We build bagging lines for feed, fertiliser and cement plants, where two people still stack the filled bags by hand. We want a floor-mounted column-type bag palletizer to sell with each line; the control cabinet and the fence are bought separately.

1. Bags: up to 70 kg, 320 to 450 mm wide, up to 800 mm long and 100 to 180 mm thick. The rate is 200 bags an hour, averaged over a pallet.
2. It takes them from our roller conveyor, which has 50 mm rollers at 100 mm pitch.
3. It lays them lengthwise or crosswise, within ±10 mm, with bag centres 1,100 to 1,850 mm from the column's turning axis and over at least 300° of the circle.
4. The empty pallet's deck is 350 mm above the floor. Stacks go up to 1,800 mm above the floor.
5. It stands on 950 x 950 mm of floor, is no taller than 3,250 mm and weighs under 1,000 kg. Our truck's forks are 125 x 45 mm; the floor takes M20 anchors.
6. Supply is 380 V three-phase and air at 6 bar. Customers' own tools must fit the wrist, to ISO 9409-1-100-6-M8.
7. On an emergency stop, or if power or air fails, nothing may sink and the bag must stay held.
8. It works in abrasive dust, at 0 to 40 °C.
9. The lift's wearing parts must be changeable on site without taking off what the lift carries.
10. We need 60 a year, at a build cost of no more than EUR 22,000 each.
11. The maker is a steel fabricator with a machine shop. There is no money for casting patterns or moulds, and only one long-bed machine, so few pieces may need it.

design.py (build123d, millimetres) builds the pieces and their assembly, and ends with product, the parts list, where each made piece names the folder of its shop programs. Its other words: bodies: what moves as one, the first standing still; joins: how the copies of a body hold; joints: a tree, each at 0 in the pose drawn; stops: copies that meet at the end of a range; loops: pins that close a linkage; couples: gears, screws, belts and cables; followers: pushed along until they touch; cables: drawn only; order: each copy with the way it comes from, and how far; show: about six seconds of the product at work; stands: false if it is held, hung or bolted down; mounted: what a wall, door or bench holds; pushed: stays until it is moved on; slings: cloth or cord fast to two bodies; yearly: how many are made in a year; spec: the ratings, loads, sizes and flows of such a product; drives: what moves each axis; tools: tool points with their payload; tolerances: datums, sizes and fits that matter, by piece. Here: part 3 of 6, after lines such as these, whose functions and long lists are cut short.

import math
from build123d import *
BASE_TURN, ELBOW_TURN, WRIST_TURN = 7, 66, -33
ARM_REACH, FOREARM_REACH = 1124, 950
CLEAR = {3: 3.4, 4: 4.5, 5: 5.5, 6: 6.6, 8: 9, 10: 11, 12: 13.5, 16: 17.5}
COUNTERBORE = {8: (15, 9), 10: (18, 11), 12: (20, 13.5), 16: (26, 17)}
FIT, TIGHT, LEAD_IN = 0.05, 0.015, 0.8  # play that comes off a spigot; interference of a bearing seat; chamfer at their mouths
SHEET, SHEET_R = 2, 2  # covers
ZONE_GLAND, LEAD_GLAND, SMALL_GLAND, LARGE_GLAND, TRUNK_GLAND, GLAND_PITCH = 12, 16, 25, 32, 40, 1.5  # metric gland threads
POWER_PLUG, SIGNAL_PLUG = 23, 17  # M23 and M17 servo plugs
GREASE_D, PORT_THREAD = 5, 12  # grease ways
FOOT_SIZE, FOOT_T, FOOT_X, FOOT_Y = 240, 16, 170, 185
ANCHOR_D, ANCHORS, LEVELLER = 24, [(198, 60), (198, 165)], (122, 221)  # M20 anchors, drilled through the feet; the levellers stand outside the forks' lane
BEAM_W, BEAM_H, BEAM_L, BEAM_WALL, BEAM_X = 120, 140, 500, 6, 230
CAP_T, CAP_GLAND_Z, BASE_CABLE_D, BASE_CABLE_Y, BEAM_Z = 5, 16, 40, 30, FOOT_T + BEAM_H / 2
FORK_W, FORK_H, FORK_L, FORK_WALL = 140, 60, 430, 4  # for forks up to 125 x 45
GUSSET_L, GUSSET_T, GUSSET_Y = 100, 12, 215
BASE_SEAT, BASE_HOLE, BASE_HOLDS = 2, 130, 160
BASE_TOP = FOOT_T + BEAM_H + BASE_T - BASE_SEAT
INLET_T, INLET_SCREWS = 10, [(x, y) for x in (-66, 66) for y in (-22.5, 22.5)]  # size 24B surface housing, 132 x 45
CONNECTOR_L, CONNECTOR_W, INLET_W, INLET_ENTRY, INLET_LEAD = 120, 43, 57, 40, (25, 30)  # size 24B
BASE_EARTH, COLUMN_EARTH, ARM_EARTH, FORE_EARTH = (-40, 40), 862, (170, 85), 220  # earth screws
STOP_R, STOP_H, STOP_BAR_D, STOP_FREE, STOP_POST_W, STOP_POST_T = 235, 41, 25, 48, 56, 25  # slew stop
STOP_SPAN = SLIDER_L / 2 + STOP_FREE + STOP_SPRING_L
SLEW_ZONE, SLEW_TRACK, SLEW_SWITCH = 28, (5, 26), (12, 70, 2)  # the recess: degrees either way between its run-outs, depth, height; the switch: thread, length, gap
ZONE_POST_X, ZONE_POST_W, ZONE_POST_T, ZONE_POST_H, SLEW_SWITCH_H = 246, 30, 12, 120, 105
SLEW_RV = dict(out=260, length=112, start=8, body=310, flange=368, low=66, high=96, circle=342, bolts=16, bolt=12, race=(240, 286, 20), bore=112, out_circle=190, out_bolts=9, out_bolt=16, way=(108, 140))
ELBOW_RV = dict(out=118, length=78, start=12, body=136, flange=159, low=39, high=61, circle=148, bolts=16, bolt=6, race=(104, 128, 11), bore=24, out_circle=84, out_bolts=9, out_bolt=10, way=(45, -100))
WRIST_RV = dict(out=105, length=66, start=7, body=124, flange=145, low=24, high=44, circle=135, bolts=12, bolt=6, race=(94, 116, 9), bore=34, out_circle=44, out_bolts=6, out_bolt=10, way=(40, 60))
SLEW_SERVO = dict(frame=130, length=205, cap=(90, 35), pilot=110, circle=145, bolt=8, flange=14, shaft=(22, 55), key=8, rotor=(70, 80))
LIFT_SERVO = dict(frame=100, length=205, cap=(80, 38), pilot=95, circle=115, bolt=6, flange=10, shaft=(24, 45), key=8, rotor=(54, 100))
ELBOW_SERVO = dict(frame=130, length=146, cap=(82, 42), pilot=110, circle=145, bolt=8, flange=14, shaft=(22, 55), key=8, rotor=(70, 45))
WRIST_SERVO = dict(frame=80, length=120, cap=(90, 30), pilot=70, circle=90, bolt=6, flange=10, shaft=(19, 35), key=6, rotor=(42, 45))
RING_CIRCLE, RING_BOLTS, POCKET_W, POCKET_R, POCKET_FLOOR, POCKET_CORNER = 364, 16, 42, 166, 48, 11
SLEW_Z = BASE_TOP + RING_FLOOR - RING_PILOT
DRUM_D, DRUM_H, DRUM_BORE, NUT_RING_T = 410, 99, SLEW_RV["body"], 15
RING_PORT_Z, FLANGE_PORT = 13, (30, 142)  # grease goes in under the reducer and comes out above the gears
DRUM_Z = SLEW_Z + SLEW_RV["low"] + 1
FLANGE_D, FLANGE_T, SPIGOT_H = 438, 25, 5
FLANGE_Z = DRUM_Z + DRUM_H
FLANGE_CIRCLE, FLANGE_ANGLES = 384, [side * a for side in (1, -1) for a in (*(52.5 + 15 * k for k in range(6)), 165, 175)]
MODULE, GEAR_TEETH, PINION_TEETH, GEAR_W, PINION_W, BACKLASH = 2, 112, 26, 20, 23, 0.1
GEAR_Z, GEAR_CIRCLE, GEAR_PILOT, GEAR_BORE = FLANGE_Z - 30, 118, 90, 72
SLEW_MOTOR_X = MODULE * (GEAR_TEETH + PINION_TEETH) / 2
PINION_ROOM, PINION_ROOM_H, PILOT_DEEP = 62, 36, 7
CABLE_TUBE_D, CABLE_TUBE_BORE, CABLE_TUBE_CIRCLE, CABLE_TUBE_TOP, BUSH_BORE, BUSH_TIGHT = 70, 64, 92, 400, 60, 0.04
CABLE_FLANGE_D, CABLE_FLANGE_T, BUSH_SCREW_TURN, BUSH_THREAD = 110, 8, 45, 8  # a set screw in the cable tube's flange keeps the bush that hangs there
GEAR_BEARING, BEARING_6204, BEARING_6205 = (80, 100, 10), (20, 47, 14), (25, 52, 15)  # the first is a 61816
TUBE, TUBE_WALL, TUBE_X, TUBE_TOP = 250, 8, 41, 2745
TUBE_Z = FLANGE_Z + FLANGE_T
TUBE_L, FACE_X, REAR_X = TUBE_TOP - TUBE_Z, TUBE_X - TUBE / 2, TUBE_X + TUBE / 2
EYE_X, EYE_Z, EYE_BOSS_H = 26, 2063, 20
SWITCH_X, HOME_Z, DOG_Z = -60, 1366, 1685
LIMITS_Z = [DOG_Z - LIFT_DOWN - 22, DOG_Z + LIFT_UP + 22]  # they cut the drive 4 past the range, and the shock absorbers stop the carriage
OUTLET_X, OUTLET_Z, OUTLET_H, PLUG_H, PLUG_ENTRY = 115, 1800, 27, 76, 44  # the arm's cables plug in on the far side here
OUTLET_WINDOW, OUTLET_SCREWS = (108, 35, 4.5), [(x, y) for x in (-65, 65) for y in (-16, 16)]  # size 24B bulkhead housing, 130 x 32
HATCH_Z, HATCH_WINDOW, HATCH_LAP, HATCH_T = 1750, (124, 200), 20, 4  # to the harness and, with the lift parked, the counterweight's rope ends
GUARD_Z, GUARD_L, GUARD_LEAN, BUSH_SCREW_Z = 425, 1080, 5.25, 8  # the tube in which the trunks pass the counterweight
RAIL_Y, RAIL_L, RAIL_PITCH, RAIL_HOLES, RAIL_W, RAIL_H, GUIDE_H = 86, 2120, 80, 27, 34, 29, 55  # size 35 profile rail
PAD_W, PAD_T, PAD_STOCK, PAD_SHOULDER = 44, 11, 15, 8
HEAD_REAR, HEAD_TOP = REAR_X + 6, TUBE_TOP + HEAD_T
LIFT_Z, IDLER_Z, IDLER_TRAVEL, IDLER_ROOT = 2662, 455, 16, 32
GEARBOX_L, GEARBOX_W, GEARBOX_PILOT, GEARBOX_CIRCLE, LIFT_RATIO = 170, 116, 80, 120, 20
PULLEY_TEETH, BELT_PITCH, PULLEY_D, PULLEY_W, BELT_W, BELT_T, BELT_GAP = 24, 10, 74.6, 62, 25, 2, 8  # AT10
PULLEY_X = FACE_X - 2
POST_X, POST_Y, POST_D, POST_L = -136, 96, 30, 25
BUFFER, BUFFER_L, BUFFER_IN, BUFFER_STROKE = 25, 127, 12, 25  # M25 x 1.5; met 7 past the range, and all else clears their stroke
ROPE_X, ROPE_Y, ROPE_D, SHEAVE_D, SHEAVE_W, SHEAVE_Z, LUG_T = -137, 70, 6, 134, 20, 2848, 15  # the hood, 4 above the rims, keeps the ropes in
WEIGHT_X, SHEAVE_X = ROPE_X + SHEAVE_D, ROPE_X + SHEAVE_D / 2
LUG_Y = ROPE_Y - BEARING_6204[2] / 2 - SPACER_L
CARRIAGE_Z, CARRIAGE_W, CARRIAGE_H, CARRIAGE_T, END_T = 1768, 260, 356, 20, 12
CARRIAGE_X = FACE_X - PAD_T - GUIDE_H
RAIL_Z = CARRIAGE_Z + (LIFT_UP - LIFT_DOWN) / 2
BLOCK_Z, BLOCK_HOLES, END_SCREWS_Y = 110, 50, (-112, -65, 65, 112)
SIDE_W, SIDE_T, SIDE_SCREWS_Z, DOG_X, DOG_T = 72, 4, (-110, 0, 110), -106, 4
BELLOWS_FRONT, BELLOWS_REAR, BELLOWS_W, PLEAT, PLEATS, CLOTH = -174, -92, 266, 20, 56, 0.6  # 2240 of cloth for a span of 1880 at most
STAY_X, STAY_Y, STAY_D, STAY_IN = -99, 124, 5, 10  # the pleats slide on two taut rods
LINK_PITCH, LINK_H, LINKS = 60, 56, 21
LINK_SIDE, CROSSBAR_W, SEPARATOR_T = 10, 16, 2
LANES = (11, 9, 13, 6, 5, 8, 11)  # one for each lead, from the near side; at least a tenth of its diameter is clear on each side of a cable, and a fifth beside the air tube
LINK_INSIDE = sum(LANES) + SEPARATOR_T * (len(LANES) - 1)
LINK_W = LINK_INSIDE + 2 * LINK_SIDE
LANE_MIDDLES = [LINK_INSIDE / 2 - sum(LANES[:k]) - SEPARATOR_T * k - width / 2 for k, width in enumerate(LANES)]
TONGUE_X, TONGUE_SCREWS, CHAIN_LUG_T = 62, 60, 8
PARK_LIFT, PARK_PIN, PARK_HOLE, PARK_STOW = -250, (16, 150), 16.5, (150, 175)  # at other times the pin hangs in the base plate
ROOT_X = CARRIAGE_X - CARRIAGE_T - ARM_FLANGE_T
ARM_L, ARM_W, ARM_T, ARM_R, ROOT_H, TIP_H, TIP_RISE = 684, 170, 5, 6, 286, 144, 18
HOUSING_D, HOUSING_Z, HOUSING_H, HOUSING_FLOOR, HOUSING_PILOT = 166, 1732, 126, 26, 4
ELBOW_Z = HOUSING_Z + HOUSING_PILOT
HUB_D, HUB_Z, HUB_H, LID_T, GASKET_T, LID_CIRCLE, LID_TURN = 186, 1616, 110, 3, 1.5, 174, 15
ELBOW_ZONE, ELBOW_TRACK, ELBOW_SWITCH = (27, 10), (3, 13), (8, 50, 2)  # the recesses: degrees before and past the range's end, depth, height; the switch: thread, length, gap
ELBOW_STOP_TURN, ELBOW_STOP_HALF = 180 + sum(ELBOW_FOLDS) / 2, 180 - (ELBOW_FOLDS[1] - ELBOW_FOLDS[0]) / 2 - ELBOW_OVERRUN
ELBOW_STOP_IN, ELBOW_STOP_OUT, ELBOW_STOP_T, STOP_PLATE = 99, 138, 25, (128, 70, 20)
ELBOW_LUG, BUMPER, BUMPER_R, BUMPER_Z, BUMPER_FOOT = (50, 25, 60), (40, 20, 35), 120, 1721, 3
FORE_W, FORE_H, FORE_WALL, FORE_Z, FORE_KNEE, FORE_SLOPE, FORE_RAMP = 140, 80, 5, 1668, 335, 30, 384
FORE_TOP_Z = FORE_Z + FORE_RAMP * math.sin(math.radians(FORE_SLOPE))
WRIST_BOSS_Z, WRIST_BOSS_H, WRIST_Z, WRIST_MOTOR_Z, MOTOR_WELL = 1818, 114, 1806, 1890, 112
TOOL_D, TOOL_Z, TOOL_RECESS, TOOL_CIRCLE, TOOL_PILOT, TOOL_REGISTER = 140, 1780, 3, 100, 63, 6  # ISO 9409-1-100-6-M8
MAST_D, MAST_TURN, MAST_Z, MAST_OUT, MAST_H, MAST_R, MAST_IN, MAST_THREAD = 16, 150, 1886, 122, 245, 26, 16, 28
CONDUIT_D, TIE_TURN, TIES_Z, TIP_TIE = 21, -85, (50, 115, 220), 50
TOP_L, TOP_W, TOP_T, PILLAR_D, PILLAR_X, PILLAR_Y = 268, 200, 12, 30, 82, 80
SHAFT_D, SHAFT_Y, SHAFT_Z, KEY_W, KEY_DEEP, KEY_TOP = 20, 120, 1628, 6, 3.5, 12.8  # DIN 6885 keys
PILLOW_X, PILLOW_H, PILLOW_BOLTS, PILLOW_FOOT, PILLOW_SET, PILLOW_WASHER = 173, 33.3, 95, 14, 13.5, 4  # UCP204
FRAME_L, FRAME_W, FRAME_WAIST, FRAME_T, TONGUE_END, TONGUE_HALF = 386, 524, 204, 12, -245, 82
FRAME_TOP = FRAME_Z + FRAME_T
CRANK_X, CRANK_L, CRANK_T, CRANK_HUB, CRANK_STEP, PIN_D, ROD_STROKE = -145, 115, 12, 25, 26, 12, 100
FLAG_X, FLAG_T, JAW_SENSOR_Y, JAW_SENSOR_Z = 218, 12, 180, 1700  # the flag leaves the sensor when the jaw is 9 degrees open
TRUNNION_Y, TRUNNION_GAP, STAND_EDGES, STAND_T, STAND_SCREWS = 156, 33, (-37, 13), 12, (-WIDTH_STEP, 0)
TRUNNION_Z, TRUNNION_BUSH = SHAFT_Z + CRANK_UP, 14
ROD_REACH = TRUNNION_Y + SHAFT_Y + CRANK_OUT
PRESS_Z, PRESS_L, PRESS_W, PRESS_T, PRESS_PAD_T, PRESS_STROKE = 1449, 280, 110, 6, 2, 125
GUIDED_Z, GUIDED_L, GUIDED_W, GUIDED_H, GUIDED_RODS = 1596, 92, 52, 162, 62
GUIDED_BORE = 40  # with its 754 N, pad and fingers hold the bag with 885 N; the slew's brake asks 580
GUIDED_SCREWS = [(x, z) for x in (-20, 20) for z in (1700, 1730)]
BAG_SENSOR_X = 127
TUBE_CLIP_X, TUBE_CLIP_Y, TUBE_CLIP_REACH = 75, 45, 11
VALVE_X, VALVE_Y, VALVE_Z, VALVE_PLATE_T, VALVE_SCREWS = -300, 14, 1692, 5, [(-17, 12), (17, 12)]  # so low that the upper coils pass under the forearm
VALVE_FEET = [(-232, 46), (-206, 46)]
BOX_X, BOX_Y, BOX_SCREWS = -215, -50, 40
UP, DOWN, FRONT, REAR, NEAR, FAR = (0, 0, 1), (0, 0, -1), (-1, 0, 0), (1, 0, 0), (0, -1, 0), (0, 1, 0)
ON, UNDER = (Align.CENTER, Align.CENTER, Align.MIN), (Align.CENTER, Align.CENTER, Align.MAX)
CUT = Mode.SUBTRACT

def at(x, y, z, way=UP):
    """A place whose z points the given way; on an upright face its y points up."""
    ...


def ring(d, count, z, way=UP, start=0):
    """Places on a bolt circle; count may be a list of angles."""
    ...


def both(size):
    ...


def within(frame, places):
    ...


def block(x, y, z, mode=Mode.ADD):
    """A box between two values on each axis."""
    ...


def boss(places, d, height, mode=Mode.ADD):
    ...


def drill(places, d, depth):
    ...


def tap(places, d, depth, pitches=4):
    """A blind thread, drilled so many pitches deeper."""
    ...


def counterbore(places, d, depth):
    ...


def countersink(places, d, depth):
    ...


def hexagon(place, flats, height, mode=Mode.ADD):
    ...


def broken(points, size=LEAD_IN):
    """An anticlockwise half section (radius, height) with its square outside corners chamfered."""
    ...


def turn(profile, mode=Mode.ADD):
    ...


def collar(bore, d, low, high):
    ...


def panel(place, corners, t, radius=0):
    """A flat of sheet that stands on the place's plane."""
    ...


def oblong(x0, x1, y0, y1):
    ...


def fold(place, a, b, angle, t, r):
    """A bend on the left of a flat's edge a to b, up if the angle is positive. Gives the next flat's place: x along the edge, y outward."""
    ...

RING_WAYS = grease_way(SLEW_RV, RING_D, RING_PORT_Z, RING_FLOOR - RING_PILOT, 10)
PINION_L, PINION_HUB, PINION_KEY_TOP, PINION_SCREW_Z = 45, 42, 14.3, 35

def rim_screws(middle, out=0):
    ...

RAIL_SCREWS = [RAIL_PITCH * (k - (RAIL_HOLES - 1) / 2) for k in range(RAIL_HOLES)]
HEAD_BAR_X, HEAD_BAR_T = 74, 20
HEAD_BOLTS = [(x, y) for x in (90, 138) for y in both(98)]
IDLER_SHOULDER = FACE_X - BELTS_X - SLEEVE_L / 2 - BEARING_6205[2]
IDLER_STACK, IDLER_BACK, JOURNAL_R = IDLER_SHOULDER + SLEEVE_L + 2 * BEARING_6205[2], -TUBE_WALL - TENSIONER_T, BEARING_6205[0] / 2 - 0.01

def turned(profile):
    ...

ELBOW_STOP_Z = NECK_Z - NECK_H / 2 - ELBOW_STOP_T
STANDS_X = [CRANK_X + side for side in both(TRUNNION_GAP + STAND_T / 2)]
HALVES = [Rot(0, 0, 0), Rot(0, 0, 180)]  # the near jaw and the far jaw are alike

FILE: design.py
def make_press_stand():
    t = STAND_T + 8
    with BuildPart() as stand:
        block(both(GUIDED_L / 2), (0, t), (0, 70))
        drill([at(x, t, z - FRAME_TOP, FAR) for x, z in GUIDED_SCREWS], CLEAR[6], t)
        tap([at(x, t / 2, 0, DOWN) for x in both(34)], 6, 15)
    return stand.part


def make_press_plate():
    with BuildPart() as plate:
        panel(Pos(), oblong(*both(PRESS_L / 2), *both(PRESS_W / 2)), PRESS_T, 15)
        countersink([at(x, y, 0, DOWN) for x in both(16) for y in both(12)], 6, PRESS_T)
        countersink([at(BAG_SENSOR_X, y, 0, DOWN) for y in both(16)], 4, PRESS_T)
        drill([at(BAG_SENSOR_X, 0, PRESS_T)], 12, PRESS_T)  # the sensor looks down through this
    return plate.part


def make_press_pad():  # its friction keeps the bag from sliding along the fingers
    with BuildPart() as pad:
        panel(Pos(), oblong(*both(PRESS_L / 2), *both(PRESS_W / 2)), PRESS_PAD_T, 15)
        drill([at(x, y, PRESS_PAD_T) for x in both(16) for y in both(12)], 14, PRESS_PAD_T)
        with BuildSketch():
            with Locations((BAG_SENSOR_X, 0)):
                SlotCenterToCenter(32, 12, rotation=90)
        extrude(amount=PRESS_PAD_T, mode=CUT)
    return pad.part


def make_valve_bracket():
    t, r = VALVE_PLATE_T, 7
    with BuildPart() as bracket:
        panel(Pos(), [(VALVE_X - 26, t + r + 6), (TONGUE_END, t + r + 6), (TONGUE_END, t + r), (-FRAME_L / 2, t + r), (-FRAME_L / 2, 84), (VALVE_X - 26, 84)], t)
        foot = fold(Pos(), (-FRAME_L / 2, t + r), (TONGUE_END, t + r), -90, t, r)
        panel(foot, oblong(0, -TONGUE_END - FRAME_L / 2, 0, 36), t)
        drill([at(VALVE_X + x, VALVE_Z + z - FRAME_TOP, t) for x, z in VALVE_SCREWS], CLEAR[4], t)
        drill([at(x, t, VALVE_Y + t - y, FAR) for x, y in VALVE_FEET], CLEAR[6], t)
    return bracket.part


# ================================================================ bought parts
HEADS = {3: (5.5, 2.5), 4: (7, 3), 5: (8.5, 4), 6: (10, 5), 8: (13, 6), 10: (16, 8), 12: (18, 10), 16: (24, 14)}  # cap screws: head, key
BUTTONS = {3: (5.7, 1.65, 2), 4: (7.6, 2.2, 2.5), 5: (9.5, 2.75, 3), 6: (10.5, 3.3, 4), 8: (14, 4.4, 5), 10: (17.5, 5.5, 6)}
NUTS = {4: (7, 3.2), 5: (8, 4.7), 8: (13, 6.8), 10: (16, 8.4), 12: (18, 10.8), 16: (24, 14.8)}


def make_screw(standard, d, length):
    with BuildPart() as screw:
        boss([at(0, 0, -length)], d, length)
        if standard == "ISO4762":
            boss([Pos()], HEADS[d][0], d)
            hexagon(at(0, 0, d / 2), HEADS[d][1], d, CUT)
        elif standard == "ISO7380":
            head, high, key = BUTTONS[d]
            with BuildSketch(Plane.XZ):
                with BuildLine():
                    Polyline((0.65 * key, high), (0, high), (0, 0), (head / 2, 0), (head / 2, 0.15 * high))
                    RadiusArc((0.65 * key, high), (head / 2, 0.15 * high), 0.6 * head)
                make_face()
            revolve(axis=Axis.Z)
            hexagon(at(0, 0, 0.35 * high), key, high, CUT)
        elif standard == "ISO10642":
            Cone(d / 2, 1.12 * d, 0.62 * d, align=UNDER)
            hexagon(at(0, 0, -0.4 * d), BUTTONS[d][2], d, CUT)
        elif standard == "ISO4017":
            hexagon(Pos(), NUTS[d][0], {10: 6.4, 16: 10}[d])
        elif standard == "ISO4026":
            hexagon(at(0, 0, -d / 2), d / 2, d, CUT)
    return screw.part


def make_nut(d, thin=False):
    with BuildPart() as nut:
        hexagon(Pos(), NUTS[d][0], d / 2 if thin else NUTS[d][1])
        boss([Pos()], d, d, CUT)
    return nut.part


def make_ring(bore, d, width):
    """A washer, bush or bearing ring."""
    return turned(collar(bore, d, 0, width))


def make_inner_ring(bore, d, width):
    return make_ring(bore, bore + 0.35 * (d - bore), width)


def make_outer_ring(bore, d, width):
    return make_ring(bore + 0.35 * (d - bore) + 0.1, d, width)


def make_shaft_seal(bore, d, width):
    return turned([(bore / 2, 0), (bore / 2 + 1.5, 0), (bore / 2 + 2, width - 2), (d / 2 - 1.5, width - 2), (d / 2 - 1.5, 0), (d / 2, 0), (d / 2, width), (bore / 2 + 0.5, width), (bore / 2, 1)])


def races(rv):
    """Where a reducer's two angular contact bearings begin."""
    return rv["start"] + 9, rv["length"] - 7 - rv["race"][2]


def make_reducer_case(rv):
    (low, high), (bore, outer, width), body = races(rv), rv["race"], (rv["body"] - FIT) / 2
    with BuildPart() as case:
        turn(broken([(outer / 2, rv["start"]), (body, rv["start"]), (body, rv["low"]), (rv["flange"] / 2, rv["low"]), (rv["flange"] / 2, rv["high"]), (body, rv["high"]), (body, rv["length"] - 2),
                     (outer / 2, rv["length"] - 2), (outer / 2, high), (outer / 2 - 4, high), (outer / 2 - 4, low + width), (outer / 2, low + width)], 0.5))
        drill(ring(rv["circle"], rv["bolts"], rv["high"], start=180 / rv["bolts"]), CLEAR[rv["bolt"]], rv["high"] - rv["low"])
    return case.part


def make_reducer_carrier(rv):
    """Output flange, two cycloid discs and hold flange."""
    (low, high), (bore, outer, width), out, end = races(rv), rv["race"], (rv["out"] - FIT) / 2, rv["length"]
    middle, waist = (low + width + high) / 2, (bore - FIT) / 2
    with BuildPart() as carrier:
        turn([(0, 0), (out - 0.5, 0), (out, 0.5), (out, low - FIT), (waist, low - FIT), (waist, high + width + FIT), (out, high + width + FIT), (out, end), (0, end)])
        for a, b in ((low + width + 1, middle - 0.5), (middle + 0.5, high - 1)):
            turn(collar(0, outer - 9, a, b))
        if rv is SLEW_RV:
            counterbore(ring(rv["out_circle"], rv["out_bolts"], end), rv["out_bolt"], end)
        else:
            drill(ring(rv["out_circle"], rv["out_bolts"], 0, DOWN), rv["out_bolt"], 22)
        drill([at(0, 0, end)], rv["bore"], 40 if rv is WRIST_RV else end)
        (r, angle), level = rv["way"], low + width + 4
        drill(ring(2 * r, [angle], 0, DOWN), GREASE_D, level + 3)
        drill(ring(outer, [angle], level, REAR), GREASE_D - 1, outer / 2 - r)
    return carrier.part


def make_input_sleeve():
    with BuildPart() as sleeve:
        turn(broken([(GEAR_BORE / 2, -60), (SLEW_RV["bore"] / 2 - FIT, -60), (SLEW_RV["bore"] / 2 - FIT, -14), (68, -14), (68, 0), ((GEAR_PILOT - FIT) / 2, 0), ((GEAR_PILOT - FIT) / 2, 4), (GEAR_BORE / 2, 4)], 0.5))
        drill(ring(GEAR_CIRCLE, 6, 0), 8, 14)
    return sleeve.part


def gear_screw(m, out):
    return at(0, m["shaft"][0] / 2 + out, 15 - m["shaft"][1], FAR)


def make_input_gear(m, shank, length):
    """The reducer's input gear on a servo's shaft, from the servo's face."""
    d, reach = m["shaft"]
    with BuildPart() as gear:
        turn([(0, -length), (shank / 2, -length), (shank / 2, -reach - 8), (d / 2 + 7, -reach - 8), (d / 2 + 7, -9), (d / 2, -9), (d / 2, -reach), (0, -reach)])
        block((0, d / 2 + 3.3), both(m["key"] / 2), (-reach, 0), CUT)
        drill([gear_screw(m, 7)], 6, 9)
    return gear.part


def servo_room(m):
    """Where the stator begins and ends, and where the brake begins."""
    start = m["flange"] + 16
    return start, start + m["rotor"][1], start + m["rotor"][1] + 14


def rotor_bearing(m):
    """Bore, outside and width."""
    return m["shaft"][0] + FIT, 2 * m["shaft"][0] + 4, 9


def rotor_bearings(m):
    return [Pos(0, 0, z) for z in (m["flange"] - 7, m["length"] - 10)]


def power_socket(m):
    return at(0, -m["frame"] / 2 - 8, m["length"] - 22, NEAR)


def signal_socket(m):
    return at(0, -min(m["cap"][0], m["frame"]) / 2 - 8, m["length"] + m["cap"][1] / 2, NEAR)


def flutes(m):
    """A servo's corners are cut back for its screws."""
    with BuildSketch(Plane.XY.offset(m["flange"])) as corners:
        with PolarLocations(m["circle"] / 2 + 12 - m["bolt"] * 0.2, 4, 45):
            RectangleRounded(36, 60, 8)
    return corners.sketch


def make_servo_case(m):
    """The face is z = 0, the shaft points down, the power socket to -y."""
    half, length, shaft = m["frame"] / 2, m["length"], m["shaft"][0]
    with BuildPart() as case:
        block(both(half), both(half), (0, length))
        chamfer(case.edges().filter_by(Axis.Z), 0.1 * m["frame"] if half > 60 else 6)
        extrude(flutes(m), length, mode=CUT)
        for low, high in ((m["flange"] + 8, 0.55 * length), (0.55 * length + 8, length - 8)):  # cooling grooves
            with BuildSketch(Plane.XY.offset(low)):
                with PolarLocations(half, 4):
                    with GridLocations(1, 0.17 * m["frame"], 1, 3):
                        Rectangle(4, 0.08 * m["frame"])
            extrude(amount=high - low, mode=CUT)
        turn(broken(collar(0, m["pilot"] - FIT, -5, 1), 0.5))
        boss([at(0, 4 - half, length - 22, NEAR)], POWER_PLUG, 12)
        boss([at(0, 0, m["flange"] + 2)], 0.8 * m["frame"], length - m["flange"] - 12, CUT)
        drill([at(0, 0, length)], shaft + 0.1, length + 5)
        boss(rotor_bearings(m), *rotor_bearing(m)[1:], CUT)
        drill(ring(m["circle"], 4, m["flange"], start=45), CLEAR[m["bolt"]], m["flange"])
    return case.part


def make_servo_stator(m):
    start, end, _ = servo_room(m)
    bore, outer = m["rotor"][0] / 2 + 0.6, 0.4 * m["frame"]
    return turned([(bore + 2, start - 10), (outer - 3, start - 10), (outer - 3, start), (outer, start), (outer, end), (outer - 3, end), (outer - 3, end + 10), (bore + 2, end + 10), (bore + 2, end), (bore, end), (bore, start), (bore + 2, start)])


def make_servo_rotor(m):
    (d, reach), (start, end, _) = m["shaft"], servo_room(m)
    with BuildPart() as rotor:
        turn(broken([(0, -reach), (d / 2, -reach), (d / 2, start), (m["rotor"][0] / 2, start), (m["rotor"][0] / 2, end), (d / 2, end), (d / 2, m["length"] + 8), (0, m["length"] + 8)], 0.5))
        block((0, d / 2 + 3), both(m["key"] / 2), (3 - reach, -12))
    return rotor.part


def make_servo_brake(m):
    return turned(collar(m["shaft"][0] + 1, 0.8 * m["frame"], servo_room(m)[2], m["length"] - 12))


def make_servo_encoder(m):
    (d, high), low = m["cap"], m["length"]
    with BuildPart() as cap:
        boss([at(0, 0, low)], d, high)
        fillet(cap.edges().group_by(Axis.Z)[-1], 5)
        block(both(m["frame"] / 2), both(m["frame"] / 2), (low, low + high), Mode.INTERSECT)
        extrude(flutes(m), low + high, mode=CUT)
        boss([at(0, 0, low + high / 2, NEAR)], SIGNAL_PLUG, min(d, m["frame"]) / 2 + 8)
        boss([at(0, 0, low)], m["shaft"][0] + 2, 10, CUT)
    return cap.part


def make_angle_plug(d):
    """A keyed circular plug with a coupling nut; the cable leaves toward +x."""
    with BuildPart() as plug:
        boss([Pos()], d + 4, 0.4 * d)
        boss([Pos()], d, 1.45 * d)
        fillet(plug.edges().group_by(Axis.Z)[-1], 0.15 * d)
        boss([at(0, 0, 0.85 * d, REAR)], 0.8 * d, 1.4 * d)
        boss([Pos()], d, 5, CUT)
    return plug.part


def make_gearbox_case():
    """The output face is z = 0, the servo sits at z = GEARBOX_L."""
    m, half = LIFT_SERVO, GEARBOX_W / 2
    with BuildPart() as case:
        panel(Pos(), oblong(-half, half, -half, half), 18, 10)
        boss([Pos()], GEARBOX_W - 2, GEARBOX_L)
        panel(at(0, 0, GEARBOX_L - 30), oblong(-half, half, -half, half), 30, 10)
        turn(broken(collar(0, GEARBOX_PILOT - FIT, -6, 1), 0.5))
        drill([at(0, 0, GEARBOX_L)], m["pilot"], PILOT_DEEP)
        drill([at(0, 0, GEARBOX_L)], 40, GEARBOX_L + 6)
        boss([at(0, 0, 44)], 92, 52, CUT)
        drill(ring(GEARBOX_CIRCLE, 4, 0, DOWN, 45), 8, 18)
        drill(ring(m["circle"], 4, GEARBOX_L, start=45), m["bolt"], 16)
    return case.part


OUTPUT_D, OUTPUT_L, OUTPUT_KEY = 32, 44, 10


def make_gearbox_output():
    seat = FACE_X + TUBE_WALL - PULLEY_X
    with BuildPart() as shaft:
        turn(broken([(0, -seat - OUTPUT_L), (OUTPUT_D / 2, -seat - OUTPUT_L), (OUTPUT_D / 2, -seat), (19.95, -seat), (19.95, 44.1), (45, 44.1), (45, 95.9), (0, 95.9)], 0.5))
        block((0, OUTPUT_D / 2 + 3), both(OUTPUT_KEY / 2), (-seat - OUTPUT_L + 3, -seat - 3))
        drill([at(0, 0, -seat - OUTPUT_L, DOWN)], 10, 24)
        drill([at(0, 0, 96)], 25, 22)  # the sun gear runs here, among the planets
    return shaft.part


def make_drive_pulley():
    r = PULLEY_D / 2
    with BuildPart() as pulley:
        turn([(OUTPUT_D / 2, 0), (r + 4, 0), (r + 4, 1.5), (r, 1.5), (r, PULLEY_W - 1.5), (r + 4, PULLEY_W - 1.5), (r + 4, PULLEY_W), (22, PULLEY_W), (22, OUTPUT_L + 1), (OUTPUT_D / 2, OUTPUT_L + 1)])
        with BuildSketch(Plane.XY.offset(1.5)):
            with PolarLocations(r, PULLEY_TEETH):
                Polygon((-2.4, -2.6), (0.2, -3.8), (0.2, 3.8), (-2.4, 2.6), align=None)
        extrude(amount=PULLEY_W - 3, mode=CUT)
        block((-OUTPUT_D / 2 - 3.3, 0), both(OUTPUT_KEY / 2), (0, PULLEY_W), CUT)
    return pulley.part


def make_lift_belt():  # the back with its cords
    with BuildPart() as belt:
        with BuildSketch():
            SlotCenterToCenter(LIFT_Z - IDLER_Z, PULLEY_D + 2 * BELT_T, rotation=90)
            SlotCenterToCenter(LIFT_Z - IDLER_Z, PULLEY_D, rotation=90, mode=CUT)
        extrude(amount=BELT_W / 2, both=True)
    return belt.part


def rail_section(length, play, mode):
    w, n, h = RAIL_W / 2 + play, 12.5 + play, RAIL_H
    half = [(w, -play), (w, 13), (n, 17), (n, 20), (w, 23), (w, h - 1.5 + play), (w - 1.5, h + play)]
    with BuildSketch(Plane.YZ) as section:
        Polygon(*half, *[(-y, z) for y, z in half[::-1]], align=None)
    extrude(section.sketch, length / 2, both=True, mode=mode)


def make_rail():
    with BuildPart() as rail:
        rail_section(RAIL_L, 0, Mode.ADD)
        drill([at(x, 0, RAIL_H) for x in RAIL_SCREWS], CLEAR[8], RAIL_H)
        drill([at(x, 0, RAIL_H) for x in RAIL_SCREWS], 14, 12)
    return rail.part


def make_guide_block():
    with BuildPart() as part:
        block(both(40), both(35), (7.5, GUIDE_H))
        block(both(56.2), both(34), (7.5, GUIDE_H - 2.5))
        rail_section(120, 0.1, CUT)
        drill([at(x, y, GUIDE_H) for x in both(BLOCK_HOLES / 2) for y in both(BLOCK_HOLES / 2)], 8, 12)
    return part.part

def make_bellows(length):
    """Pleated cloth round three sides, with a flat hem at each end and eyelets for the rods."""
    def folds(inset):
        zigzag = [(inset + PLEAT * (k % 2), 1 + (length - 2) * k / (2 * PLEATS)) for k in range(2 * PLEATS + 1)]
        with BuildSketch(Plane.XZ) as side:
            Polygon(*[(BELLOWS_FRONT + step, z) for step, z in zigzag[::-1]], (BELLOWS_REAR, 1), (BELLOWS_REAR, length - 1), align=None)
        with BuildSketch(Plane.YZ) as front:
            Polygon(*[(BELLOWS_W / 2 - step, z) for step, z in zigzag], *[(step - BELLOWS_W / 2, z) for step, z in zigzag[::-1]], align=None)
        with BuildPart() as body:
            extrude(side.sketch, BELLOWS_W, both=True)
            extrude(front.sketch, BELLOWS_W, both=True, mode=Mode.INTERSECT)
        return body.part

    outside, inside = folds(0), folds(CLOTH)
    with BuildPart() as bellows:
        with BuildSketch(Plane.XY, Plane.XY.offset(length - 1)):
            Polygon(*oblong(BELLOWS_FRONT, BELLOWS_REAR, *both(BELLOWS_W / 2)), align=None)
            Polygon(*oblong(BELLOWS_FRONT + PLEAT, BELLOWS_REAR, *both(BELLOWS_W / 2 - PLEAT)), align=None, mode=CUT)
        extrude(amount=1)
        add(outside - inside)
        drill([at(STAY_X, y, length) for y in both(STAY_Y)], STAY_D + 1, length)
    return bellows.part


def link_half(pin, toward, outer):
    """Side plates of a drag chain link from a pin to the link's middle: the outer pair has eyes, the inner pair pins. The separators stand between the crossbars."""
    low = LINK_W / 2 - (4.8 if outer else LINK_SIDE)
    for side in (Pos(pin, 0, 0), Pos(pin, 0, 0) * Rot(180, 0, 0)):
        boss([side * at(0, 0, low)], LINK_H, 4.8 if outer else 5)
        panel(side * at(0, 0, low), oblong(*sorted((0, toward * LINK_PITCH / 2)), *both(LINK_H / 2)), 4.8 if outer else 5)
        boss([side * at(0, 0, low)], 16.2 if outer else 16, 11, CUT if outer else Mode.ADD)
    middle = pin + toward * LINK_PITCH / 2
    with BuildSketch(Plane.YZ.offset(middle - 1.5)) as frame:
        Rectangle(LINK_H, LINK_W)
        Rectangle(LINK_H - 10, LINK_INSIDE, mode=CUT)
    extrude(frame.sketch, 3)
    crossbar = [middle + x for x in both(CROSSBAR_W / 2)]
    for y in both(LINK_H / 2 - 2.5):
        block(crossbar, (y - 2.5, y + 2.5), both(LINK_INSIDE / 2 - 0.5))
    for z, width in zip(LANE_MIDDLES[1:], LANES[1:]):  # the separators clip into notches in the crossbars, and are drawn as one with the link
        block(crossbar, both(LINK_H / 2), (z + width / 2, z + width / 2 + SEPARATOR_T))


def make_chain_link():
    with BuildPart() as link:
        link_half(0, 1, True)
        link_half(LINK_PITCH, -1, False)
    return link.part


def make_chain_end(toward):
    with BuildPart() as end:
        link_half(0, toward, toward > 0)
        block((toward * LINK_PITCH / 2, toward * (TONGUE_X + 14)), (-LINK_H / 2, 5 - LINK_H / 2), both(LINK_W / 2))
        drill([at(toward * TONGUE_X, 5 - LINK_H / 2, z, FAR) for z in both(TONGUE_SCREWS / 2)], CLEAR[6], 5)
    return end.part


def make_rope_socket():
    return turned([(5, 0), (8, 0), (8, 36), (6, 42), (6, 65), (ROPE_D / 2, 65), (ROPE_D / 2, 34), (0, 34), (0, 28), (5, 28)])


def make_rope_adjuster():
    """A rigging screw's sleeve between its lock nuts, and the left-hand stud that is swaged on the rope."""
    with BuildPart() as adjuster:
        turn([(5, 0), (7.5, 0), (7.5, 70), (5, 70), (5, 82), (6, 84), (6, 125), (ROPE_D / 2, 125), (ROPE_D / 2, 90), (0, 90), (0, 34), (5, 34)])
        for z in (0, 30, 65):
            hexagon(at(0, 0, z), NUTS[10][0], 5)
        boss([Pos()], 10, 34, CUT)
    return adjuster.part


def make_buffer():  # the plunger is drawn out, as one with the body
    tip = BUFFER_L - BUFFER_IN
    top = tip - BUFFER_STROKE - 8
    return turned([(0, -BUFFER_IN), (BUFFER / 2, -BUFFER_IN), (BUFFER / 2, top), (4, top), (4, tip - 8), (9, tip - 8), (9, tip - 1), (8, tip), (0, tip)])


def make_buffer_nut():
    with BuildPart() as nut:
        hexagon(Pos(), 30, 8)
        boss([Pos()], BUFFER, 8, CUT)
    return nut.part


def make_elbow_buffer():  # moulded on a steel foot, which is drawn as one with it
    w, h, high = BUMPER
    with BuildPart() as buffer:
        panel(Pos(), oblong(*both(w / 2), *both(h / 2)), high, 2)
        drill([at(0, 0, high)], CLEAR[5], high)
        drill([at(0, 0, high)], 10, high - BUMPER_FOOT)
    return buffer.part


def make_zone_switch(d, length, reach):
    """Its lock nut stands on z = 0, its face lies so far below."""
    with BuildPart() as switch:
        boss([at(0, 0, -reach)], d, length)
        hexagon(Pos(), d + 5, 4)
    return switch.part


def make_parking_pin():
    d, length = PARK_PIN
    return turned(broken([(0, -length), (d / 2, -length), (d / 2, 0), (12.5, 0), (12.5, 6), (9, 10), (9, 24), (12.5, 28), (12.5, 36), (0, 36)], 2))


def make_eye_bolt(d, shank, eye, collar_h, outer, height):
    with BuildPart() as bolt:
        with Locations(Pos(0, 0, height - outer / 2) * Rot(90, 0, 0)):
            Torus((outer + eye) / 4, (outer - eye) / 4)
        split(bisect_by=Plane.XY.offset(1))
        Cone(eye / 2, 0.4 * eye, collar_h, align=ON)
        boss([at(0, 0, -shank)], d, shank)
    return bolt.part


def make_earth_lug():
    with BuildPart() as lug:
        turn(collar(5.3, 9.5, 0, 1))
        block((3, 10), both(2.5), (0, 1))
        boss([at(8.3, 0, 3.5, REAR)], 6.7, 13.5)
    return lug.part


def make_tube_clip():
    with BuildPart() as clip:
        block((-TUBE_CLIP_REACH, 5), both(5), (0, 1))
        boss([at(-TUBE_CLIP_REACH, -5, 5.2, FAR)], 10, 10)
        boss([at(-TUBE_CLIP_REACH, -5, 5.2, FAR)], 8, 10, CUT)
        drill([at(0, 0, 1)], CLEAR[4], 1)
    return clip.part


def make_gland(d):
    with BuildPart() as gland:
        boss([at(0, 0, -8)], d, 8)
        hexagon(Pos(), d + 4, 6)
        turn([(0, 6), (d / 2 + 2, 6), (d / 2 + 2, 22), (d / 2, 26), (0, 26)])
        boss([at(0, 0, -8)], min(d - 3, 33), 34, CUT)
    return gland.part


def make_grommet(hole, wall):
    r, lip = hole / 2, 0.575 * hole
    return turned([(r - 3, -wall - 2), (lip, -wall - 2), (lip, -wall), (r, -wall), (r, 0), (lip, 0), (lip, 2), (r - 3, 2)])


def make_sleeve_grommet(hole, wall):
    r = hole / 2
    return turned([(r - 3, -wall - 2), (r, -wall - 2), (r, 0), (r + 2, 0), (r + 2, 2), (r - 3, 2)])


def make_cable_tie():
    with BuildPart() as tie:
        for t, mode in ((1.2, Mode.ADD), (0, CUT)):
            apart, small, large = (MAST_D + CONDUIT_D) / 2, MAST_D / 2 + t, CONDUIT_D / 2 + t
            x = (small - large) / apart
            y = math.sqrt(1 - x * x)
            with BuildSketch():
                Circle(small)
                Polygon((small * x, -small * y), (apart + large * x, -large * y), (apart + large * x, large * y), (small * x, small * y), align=None)
                with Locations((apart, 0)):
                    Circle(large)
            extrude(amount=4.8, mode=mode)
        block((-MAST_D / 2 - 5, -MAST_D / 2 - 0.5), both(3), (-1, 5.8))
    return tie.part


def make_grease_nipple():
    with BuildPart() as nipple:
        turn([(0, -6), (4, -6), (4, 4), (2.2, 6), (2.2, 8), (3.2, 9.5), (2, 12), (0, 12)])
        hexagon(Pos(), 10, 4)
    return nipple.part


INLET_ENTRIES = [at(way[0] * CONNECTOR_L / 2, 0, INLET_ENTRY, way) for way in (FRONT, REAR)]
INLET_SIDE_ENTRY = at(INLET_LEAD[0], INLET_W / 2, INLET_LEAD[1], FAR)
PLUG_SIDE_ENTRY = at(-CONNECTOR_L / 2, 0, OUTLET_H + PLUG_ENTRY, FRONT)
PLUG_PEGS = [at(x, way[1] * CONNECTOR_W / 2, OUTLET_H + 12, way) for x in both(40) for way in (NEAR, FAR)]


def make_base_connector():  # the cabinet's cable plugs on here
    with BuildPart() as housing:
        panel(Pos(), oblong(-72, 72, *both(INLET_W / 2)), 4, 4)
        panel(Pos(), oblong(*both(CONNECTOR_L / 2), *both(INLET_W / 2)), 68, 4)
        panel(Pos(), oblong(*both(CONNECTOR_L / 2), *both(CONNECTOR_W / 2)), 81, 4)
        block(both(10), both(24), (68, 78))  # locking lever
        drill(INLET_ENTRIES, TRUNK_GLAND, 10)
        drill([INLET_SIDE_ENTRY], LEAD_GLAND, 10)
        drill([at(*p, 4) for p in INLET_SCREWS], CLEAR[5], 4)
    return housing.part


def make_arm_connector():  # the bulkhead half, with the sockets; its two levers hook over the plug's pegs
    with BuildPart() as housing:
        panel(Pos(), oblong(-70, 70, *both(CONNECTOR_W / 2)), 4, 4)
        panel(Pos(), oblong(*both(CONNECTOR_L / 2), *both(CONNECTOR_W / 2)), OUTLET_H, 4)
        for peg in PLUG_PEGS:
            panel(peg, oblong(-9, 9, -30, 9), 3, 6)
        boss(PLUG_PEGS, 8, 3, CUT)
        drill([at(*p, 4) for p in OUTLET_SCREWS], CLEAR[4], 4)
    return housing.part


def make_arm_plug():  # the hood, with the pins; its side entry faces down
    with BuildPart() as hood:
        panel(at(0, 0, OUTLET_H), oblong(*both(CONNECTOR_L / 2), *both(CONNECTOR_W / 2)), PLUG_H, 4)
        boss([PLUG_SIDE_ENTRY * at(0, 0, -16)], TRUNK_GLAND + 10, 16)
        boss(PLUG_PEGS, 8, 5)
        drill([PLUG_SIDE_ENTRY], TRUNK_GLAND, 10)
    return hood.part


def make_proximity_switch():
    with BuildPart() as switch:
        panel(Pos(), oblong(-29, 7, -18, 18), 14, 2)
        drill([at(0, step, 14) for step in both(10)], CLEAR[4], 14)
    return switch.part


def make_pillow_housing():
    with BuildPart() as housing:
        panel(Pos(), oblong(-63.5, 63.5, -19, 19), PILLOW_FOOT, 11)
        with BuildSketch(Plane.XZ):
            with Locations((0, PILLOW_H)):
                Circle(31.7)
            Polygon((-35, 7), (35, 7), (31.7, PILLOW_H), (-31.7, PILLOW_H), align=None)
        extrude(amount=13, both=True)
        boss([Pos(0, 0, PILLOW_H) * Rot(0, 40, 0)], 6, 38)  # grease nipple
        drill([at(0, -20, PILLOW_H, NEAR)], 28.3, 40)
        drill([at(0, way[1] * 13, PILLOW_H, way) for way in (NEAR, FAR)], 38, 4.5)
        with BuildSketch():
            with GridLocations(PILLOW_BOLTS, 1, 2, 1):
                SlotOverall(18, 13)
        extrude(amount=PILLOW_FOOT, mode=CUT)
    return housing.part


def pillow_screws(r):
    return [Rot(0, 0, a) * at(0, -r, PILLOW_SET, NEAR) for a in both(60)]


def make_pillow_ring():
    with BuildPart() as inner:
        turn(collar(SHAFT_D, 28.2, -12.7, 18.3))
        drill(pillow_screws(15), 6, 8)
    return inner.part


def make_key(length):
    with BuildPart() as key:
        with BuildSketch():
            SlotOverall(length, KEY_W)
        extrude(amount=KEY_W)
    return key.part


PORTS_Z, REED_Z = (-30, 140), (10, 36)
REED_SCREW = at(7, -31, REED_Z[0] + 6, REAR)


def make_cylinder_barrel():
    """The trunnions lie on x at the origin, the rod leaves along +z."""
    with BuildPart() as barrel:
        turn([(0, -45), (27, -45), (29, -43), (29, -12), (27.5, -12), (27.5, 125), (29, 125), (29, 155), (18, 155), (18, 168), (8.05, 168), (8.05, 125), (25, 125), (25, -12), (0, -12)])
        for way in (FRONT, REAR):
            boss([at(way[0] * 25.5, 0, 0, way)], 20, TRUNNION_GAP - 26)
            boss([at(way[0] * 25.5, 0, 0, way)], PIN_D - FIT, TRUNNION_GAP + STAND_T - 25.5)
        boss([Rot(0, 0, 20) * at(26, 0, z, REAR) for z in PORTS_Z], 15, 20)  # speed controllers with pilot check valves
    return barrel.part


def make_reed_switch():  # on its band, under the barrel, where the piston stands when the jaw is open
    with BuildPart() as switch:
        turn(collar(55, 56, REED_Z[0] + 2, REED_Z[0] + 10))
        block(both(4), (-35, -27.5), REED_Z)
        block((5, 7), (-35, -27.2), (REED_Z[0] + 2, REED_Z[0] + 10))
        block((4, 5), (-35, 0), REED_Z, CUT)
        drill([REED_SCREW], 3, 11)
        drill([REED_SCREW], CLEAR[3], 2)
    return switch.part


def make_cylinder_rod():
    with BuildPart() as rod:
        boss([at(0, 0, ROD_STROKE - 12)], 49.9, 37)
        boss([at(0, 0, 90)], 16, ROD_REACH - 120)
        hexagon(at(0, 0, ROD_REACH - 56), 22, 8)
        block(both(12), both(12), (ROD_REACH - 48, ROD_REACH + 14))
        block(both(CRANK_T / 2 + 0.3), both(12), (ROD_REACH - 28, ROD_REACH + 14), CUT)
        drill([at(12, 0, ROD_REACH, REAR)], PIN_D, 24)
    return rod.part


def make_clevis_pin():
    r = (PIN_D - FIT) / 2
    return turned([(0, -17), (r, -17), (r, -13.35), (4.5, -13.35), (4.5, -12.2), (r, -12.2), (r, 12), (9, 12), (9, 15), (0, 15)])


def make_pin_clip():
    with BuildPart() as clip:
        turn(collar(9, 18.5, 0, 1.1))
        block((0, 10), both(3.8), (0, 1.1), CUT)
    return clip.part


def make_guided_body():
    with BuildPart() as body:
        panel(Pos(), oblong(*both(GUIDED_L / 2), *both(GUIDED_W / 2)), GUIDED_H, 3)
        boss([at(x, 0, 0) for x in both(GUIDED_RODS / 2)], 14.1, GUIDED_H, CUT)
        boss([Pos()], 12.1, 20, CUT)
        boss([at(0, 0, 15)], GUIDED_BORE, PRESS_STROKE + 16, CUT)
        drill([at(x, GUIDED_W / 2, z - GUIDED_Z, FAR) for x, z in GUIDED_SCREWS], 6, 12)
        boss([at(x, -GUIDED_W / 2, GUIDED_H - 25, NEAR) for x in both(14)], 12, 14)  # pilot check valves with push-in fittings
    return body.part


def make_guided_rods():
    out = GUIDED_Z - PRESS_Z - PRESS_T
    with BuildPart() as rods:
        panel(Pos(), oblong(-44, 44, -19, 19), 14, 3)
        boss([at(x, 0, 0) for x in both(GUIDED_RODS / 2)], 14, out + 45)
        boss([Pos()], 12, out + 20)
        boss([at(0, 0, out + 15)], GUIDED_BORE - 0.1, 16)
        drill([at(x, y, 0, DOWN) for x in both(16) for y in both(12)], 6, 14)
    return rods.part


def make_valve_body():
    """The spool stands along y; outlets at -x, supply and silenced exhausts at +x."""
    with BuildPart() as valve:
        block(both(25), both(42), both(15))
        boss([at(-25, y, 0, FRONT) for y in both(16)] + [at(25, 0, 0, REAR)], 15, 14)
        drill([at(x, y, 15) for x, y in VALVE_SCREWS], 4.3, 30)
        drill([at(25, y, 0, REAR) for y in both(29)], 13.157, 8)
    return valve.part


def make_valve_coil():
    with BuildPart() as coil:
        block(both(22), (-56, -42), both(14))
        block(both(16), (-90, -56), both(12))
        block((16, 46), (-87, -59), both(11))  # form B plug
    return coil.part


def make_silencer():
    with BuildPart() as silencer:
        turn([(0, -7), (13.157 / 2, -7), (13.157 / 2, 4), (7, 4), (4.5, 22), (0, 22)])
        hexagon(Pos(), 15, 4)
    return silencer.part


def make_junction_box():
    with BuildPart() as box:
        panel(Pos(), oblong(-22, 22, -32, 32), 76, 5)
        boss([at(0, -32, 58, NEAR)], 30, 22)
        drill([at(0, y, 0, DOWN) for y in both(BOX_SCREWS / 2)], 4, 10)
    return box.part


def make_bag_sensor():
    with BuildPart() as sensor:
        panel(Pos(), oblong(-10, 10, -22, 22), 58, 2)
        boss([at(0, -22, 34, NEAR)], 18, 6)  # range knob
        drill([at(0, y, 0, DOWN) for y in both(16)], 4, 8)
    return sensor.part


def make_jaw_sensor():
    with BuildPart() as sensor:
        boss([at(0, 0, -20)], 12, FLAG_X - 2 + STANDS_X[0] - STAND_T / 2 + 20)
        hexagon(Pos(), 17, 2)
    return sensor.part


# ================================================================ where the copies stand
BASE = Rot(0, 0, BASE_TURN)
INLET = BASE * at(BEAM_X + BEAM_W / 2, 0, BEAM_Z, REAR)
ARM = Pos(ROOT_X, 0, CARRIAGE_Z)
ELBOW = Pos(-ARM_REACH, 0, 0)
FOREARM = ELBOW * Rot(0, 0, ELBOW_TURN)
WRIST = FOREARM * Pos(-FOREARM_REACH, 0, 0)
GRIPPER = WRIST * Rot(0, 0, WRIST_TURN)
SIDES = within(GRIPPER, HALVES)
JAWS = [side * Pos(0, -SHAFT_Y, SHAFT_Z) for side in SIDES]
CYLINDERS = [side * at(CRANK_X, TRUNNION_Y, TRUNNION_Z, NEAR) for side in SIDES]
PILLOW_RINGS = [jaw * at(way[0] * PILLOW_X, 0, 0, way) for jaw in JAWS for way in (FRONT, REAR)]
GEARBOX = at(FACE_X + TUBE_WALL, 0, LIFT_Z, REAR)
IDLER = at(FACE_X, 0, IDLER_Z, FRONT)
SHEAVES = [at(SHEAVE_X, way[1] * LUG_Y, SHEAVE_Z, way) for way in (NEAR, FAR)]
RAILS = [at(FACE_X, way * RAIL_Y, RAIL_Z, FRONT) * Rot(0, 0, -way * 90) for way in (-1, 1)]
PLATE = at(CARRIAGE_X, 0, CARRIAGE_Z, FRONT)
ENDS = [at(0, 0, CARRIAGE_Z + way[2] * CARRIAGE_H / 2, way) for way in (UP, DOWN)]
BUFFERS = [at(POST_X, y, z, way) for z, way in ((TUBE_Z, UP), (TUBE_TOP - POST_L, DOWN)) for y in both(POST_Y)]
SLEW_STOP = BASE * at(0, STOP_R, BASE_TOP + BASE_SEAT + STOP_H, REAR)
STOP_ENDS = [SLEW_STOP * Rot(0, a, 0) * Pos(0, 0, STOP_SPAN) for a in (180, 0)]
ELBOW_STOP = ELBOW * Rot(0, 0, ELBOW_STOP_TURN) * Pos(0, 0, ELBOW_STOP_Z)
ELBOW_BUFFERS = [FOREARM * at(BUMPER_R, way[1] * ELBOW_LUG[1] / 2, BUMPER_Z, way) for way in (NEAR, FAR)]
ZONE_POST = BASE * at(ZONE_POST_X, 0, BASE_TOP + BASE_SEAT, REAR)
ZONE_SWITCHES = {"Slew": (*SLEW_SWITCH[:2], ZONE_POST_X + ZONE_POST_T - DRUM_D / 2 - SLEW_SWITCH[2]), "Elbow": (*ELBOW_SWITCH[:2], ELBOW_STOP_OUT - HUB_D / 2 - ELBOW_SWITCH[2])}
GUARD = Pos(0, 0, GUARD_Z) * Rot(0, GUARD_LEAN, 0)
HATCH = at(REAR_X, 0, HATCH_Z, REAR)
OUTLET = at(OUTLET_X, TUBE / 2, OUTLET_Z, FAR) * Rot(0, 0, 90)
ROPE_ENDS = [at(ROPE_X, y, CARRIAGE_Z + CARRIAGE_H / 2 + END_T) for y in both(ROPE_Y)]
SWITCHES = [at(SWITCH_X, -TUBE / 2 - SHEET, HOME_Z, NEAR)] + [at(SWITCH_X, TUBE / 2 + SHEET, z, FAR) * Rot(0, 0, 180) for z in LIMITS_Z]
DOGS = [at(DOG_X, -CARRIAGE_W / 2 - SIDE_T, DOG_Z, NEAR), at(DOG_X, CARRIAGE_W / 2 + SIDE_T, DOG_Z, FAR) * Rot(0, 0, 180)]
VALVES = [GRIPPER * at(VALVE_X, y, VALVE_Z, NEAR) for y in (VALVE_Y - 15, VALVE_Y + VALVE_PLATE_T + 15)]
MAST = WRIST * Rot(0, 0, MAST_TURN) * Pos(0, 0, MAST_Z)
EARTHS = [INLET * at(*BASE_EARTH, INLET_T), at(REAR_X, 0, COLUMN_EARTH, REAR) * Rot(0, 0, -90), ARM * at(-ARM_EARTH[0], ARM_W / 2, ARM_EARTH[1], FAR) * Rot(0, 0, -90),
          WRIST * at(FORE_EARTH, FORE_W / 2, FORE_TOP_Z, FAR) * Rot(0, 0, -90)]
TUBE_CLIPS = [GRIPPER * at(TUBE_CLIP_X, y, TOOL_Z - TOP_T, DOWN) for y in both(TUBE_CLIP_Y)]
CORNERS = [(x, y) for x in (-1, 1) for y in (-1, 1)]
LEVELLERS = [BASE * at(x * (FOOT_X + LEVELLER[0]), y * (FOOT_Y + LEVELLER[1]), 0) for x, y in CORNERS]
SERVOS = {"Slew": (SLEW_SERVO, Pos(SLEW_MOTOR_X, 0, TUBE_Z)), "Lift": (LIFT_SERVO, GEARBOX * Pos(0, 0, GEARBOX_L) * Rot(0, 0, 180)),
          "Elbow": (ELBOW_SERVO, ELBOW * Pos(0, 0, HOUSING_Z + HOUSING_H)), "Wrist": (WRIST_SERVO, WRIST * Pos(0, 0, WRIST_MOTOR_Z) * Rot(0, 0, 90))}
GEARED = ("Lift", "Elbow", "Wrist")  # these motors carry their reducer's input gear, keyed and set-screwed
REDUCERS = {"Slew": (SLEW_RV, Pos(0, 0, SLEW_Z), BASE * Pos(0, 0, SLEW_Z)), "Elbow": (ELBOW_RV, FOREARM * at(0, 0, ELBOW_Z, DOWN), ELBOW * at(0, 0, ELBOW_Z, DOWN)),
            "Wrist": (WRIST_RV, WRIST * Pos(0, 0, WRIST_Z), GRIPPER * Pos(0, 0, WRIST_Z))}  # sizes, the case's place, the carrier's place
POWER_PLUGS = [place * power_socket(m) * Pos(0, 0, -5) * Rot(0, 0, a) for (m, place), a in zip(SERVOS.values(), (90, -135, -35, 15))]
SIGNAL_PLUGS = [place * signal_socket(m) * Pos(0, 0, -5) * Rot(0, 0, a) for (m, place), a in zip(SERVOS.values(), (90, -140, 0, 0))]


def up(places, z, way=UP):
    return [p * at(0, 0, z, way) for p in places]


def each(frames, places):
    return [frame * p for frame in frames for p in places]


def case_bolts(rv, z, way):
    return ring(rv["circle"], rv["bolts"], z, way, 180 / rv["bolts"])


WIDE = BEARING_6204[2]
BUSH_SCREW_R = CABLE_TUBE_BORE / 2 + BUSH_TIGHT + 4
IDLER_BEARINGS = [IDLER * Pos(0, 0, z) for z in (IDLER_SHOULDER, IDLER_STACK - BEARING_6205[2])]
PLACES = {
    "Foot": [BASE * half * p for half in HALVES for p in (at(FOOT_X, FOOT_Y, 0), at(FOOT_X, -FOOT_Y, FOOT_T, DOWN))],
    "Base beam": [BASE * half * at(BEAM_X, 0, BEAM_Z) for half in HALVES],
    "Beam cap": [BASE * at(-BEAM_X, way[1] * BEAM_L / 2, BEAM_Z, way) for way in (NEAR, FAR)],
    "Inlet cap": [BASE * at(BEAM_X, way[1] * BEAM_L / 2, BEAM_Z, way) for way in (NEAR, FAR)],
    "Base web": [BASE * at(0, GUSSET_Y, BEAM_Z, FAR)],
    "Fork pocket": [BASE * at(0, y, FOOT_T + FORK_H / 2) for y in both(BEAM_L / 2 + CAP_T + FORK_W / 2)],
    "Gusset": [BASE * half * at(BEAM_X + BEAM_W / 2, y + GUSSET_T / 2, FOOT_T, NEAR) for half in HALVES for y in both(GUSSET_Y)],
    "Inlet plate": [INLET],
    "Base plate": [BASE * at(0, 0, FOOT_T + BEAM_H)],
    "Base connector": up([INLET], INLET_T),
    "Connector screw": [INLET * at(*p, INLET_T + 4) for p in INLET_SCREWS],
    "Parking pin": [BASE * at(*PARK_STOW, BASE_TOP + BASE_SEAT)],
    "Zone post": [ZONE_POST],
    "Slew zone switch": [ZONE_POST * at(0, SLEW_SWITCH_H, ZONE_POST_T)],
    "Base grommet": [BASE * at(BEAM_X - BEAM_W / 2, y, BEAM_Z, FRONT) for y in both(BASE_CABLE_Y)],
    "Levelling screw": up(LEVELLERS, 40),
    "Levelling nut": up(LEVELLERS, FOOT_T),
    "Stop post": STOP_ENDS,
    "Stop bar": [SLEW_STOP],
    "Stop bar screw": each(STOP_ENDS, [at(0, (STOP_BAR_D - FIT) / 2 + 10, STOP_POST_T / 2, FAR)]),
    "Stop slider": [SLEW_STOP],
    "Slew buffer": up(STOP_ENDS, 0, DOWN),
    "Slew ring": [BASE * at(0, 0, BASE_TOP)],
    "Slew ring screw": within(BASE, ring(RING_CIRCLE, RING_BOLTS, BASE_TOP + POCKET_FLOOR)),
    "Cable tube": [BASE * at(0, 0, BASE_TOP)],
    "Cable bush": [BASE * at(0, 0, BASE_TOP - CABLE_FLANGE_T, DOWN), BASE * at(0, 0, CABLE_TUBE_TOP), GUARD * at(0, 0, 0, DOWN), GUARD * at(0, 0, GUARD_L)],
    "Cable tube screw": within(BASE, ring(CABLE_TUBE_CIRCLE, 4, BASE_TOP - CABLE_FLANGE_T, DOWN)),
    "Slew carrier screw": within(BASE, ring(SLEW_RV["out_circle"], SLEW_RV["out_bolts"], SLEW_Z + SLEW_RV["length"] - COUNTERBORE[16][1])),
    "Nut ring": [at(0, 0, SLEW_Z + SLEW_RV["low"] - NUT_RING_T)],
    "Slew drum": [at(0, 0, DRUM_Z)],
    "Slew grease plug": [BASE * Pos(0, 0, BASE_TOP) * RING_WAYS[0][0], at(*FLANGE_PORT, TUBE_Z)],
    "Drum screw": case_bolts(SLEW_RV, FLANGE_Z - COUNTERBORE[12][1], UP),
    "Slew input sleeve": [at(0, 0, GEAR_Z)],
    "Centre gear": [at(0, 0, GEAR_Z)],
    "Centre gear screw": ring(GEAR_CIRCLE, 6, GEAR_Z + GEAR_W),
    "Gear bearing inner ring": [at(0, 0, FLANGE_Z - SPIGOT_H)],
    "Gear bearing outer ring": [at(0, 0, FLANGE_Z - SPIGOT_H)],
    "Cable tube seal": [at(0, 0, TUBE_Z - 11)],
    "Slew pinion": [at(SLEW_MOTOR_X, 0, GEAR_Z - 1) * Rot(0, 0, 180 / PINION_TEETH)],
    "Pinion set screw": [at(SLEW_MOTOR_X, 0, GEAR_Z - 1) * Rot(0, 0, 180 / PINION_TEETH) * at(0, PINION_HUB / 2, PINION_SCREW_Z, FAR)],
    "Column flange": [at(0, 0, FLANGE_Z)],
    "Column screw": ring(FLANGE_CIRCLE, FLANGE_ANGLES, TUBE_Z),
    "Drip rim": [Rot(0, 0, 180) * at(0, 0, FLANGE_Z)],
    "Rim screw": within(Pos(0, 0, FLANGE_Z), rim_screws(180, SHEET)),
    "Column tube": [at(0, 0, TUBE_Z)],
    "Rail pad": RAILS[:1],
    "Plain rail pad": RAILS[1:],
    "Rail": up(RAILS, PAD_T),
    "Rail screw": each(RAILS, [at(x, 0, PAD_T + RAIL_H - 12) for x in RAIL_SCREWS]),
    "Head bar": [at(0, 0, TUBE_TOP - HEAD_BAR_T)],
    "Head plate": [at(0, 0, TUBE_TOP)],
    "Head screw": [at(x, y, HEAD_TOP) for x, y in HEAD_BOLTS],
    "Eye boss": [at(EYE_X, way[1] * TUBE / 2, EYE_Z, way) for way in (NEAR, FAR)],
    "Lifting eye": [at(EYE_X, way[1] * (TUBE / 2 + EYE_BOSS_H), EYE_Z, way) * Rot(0, 0, 55) for way in (NEAR, FAR)],
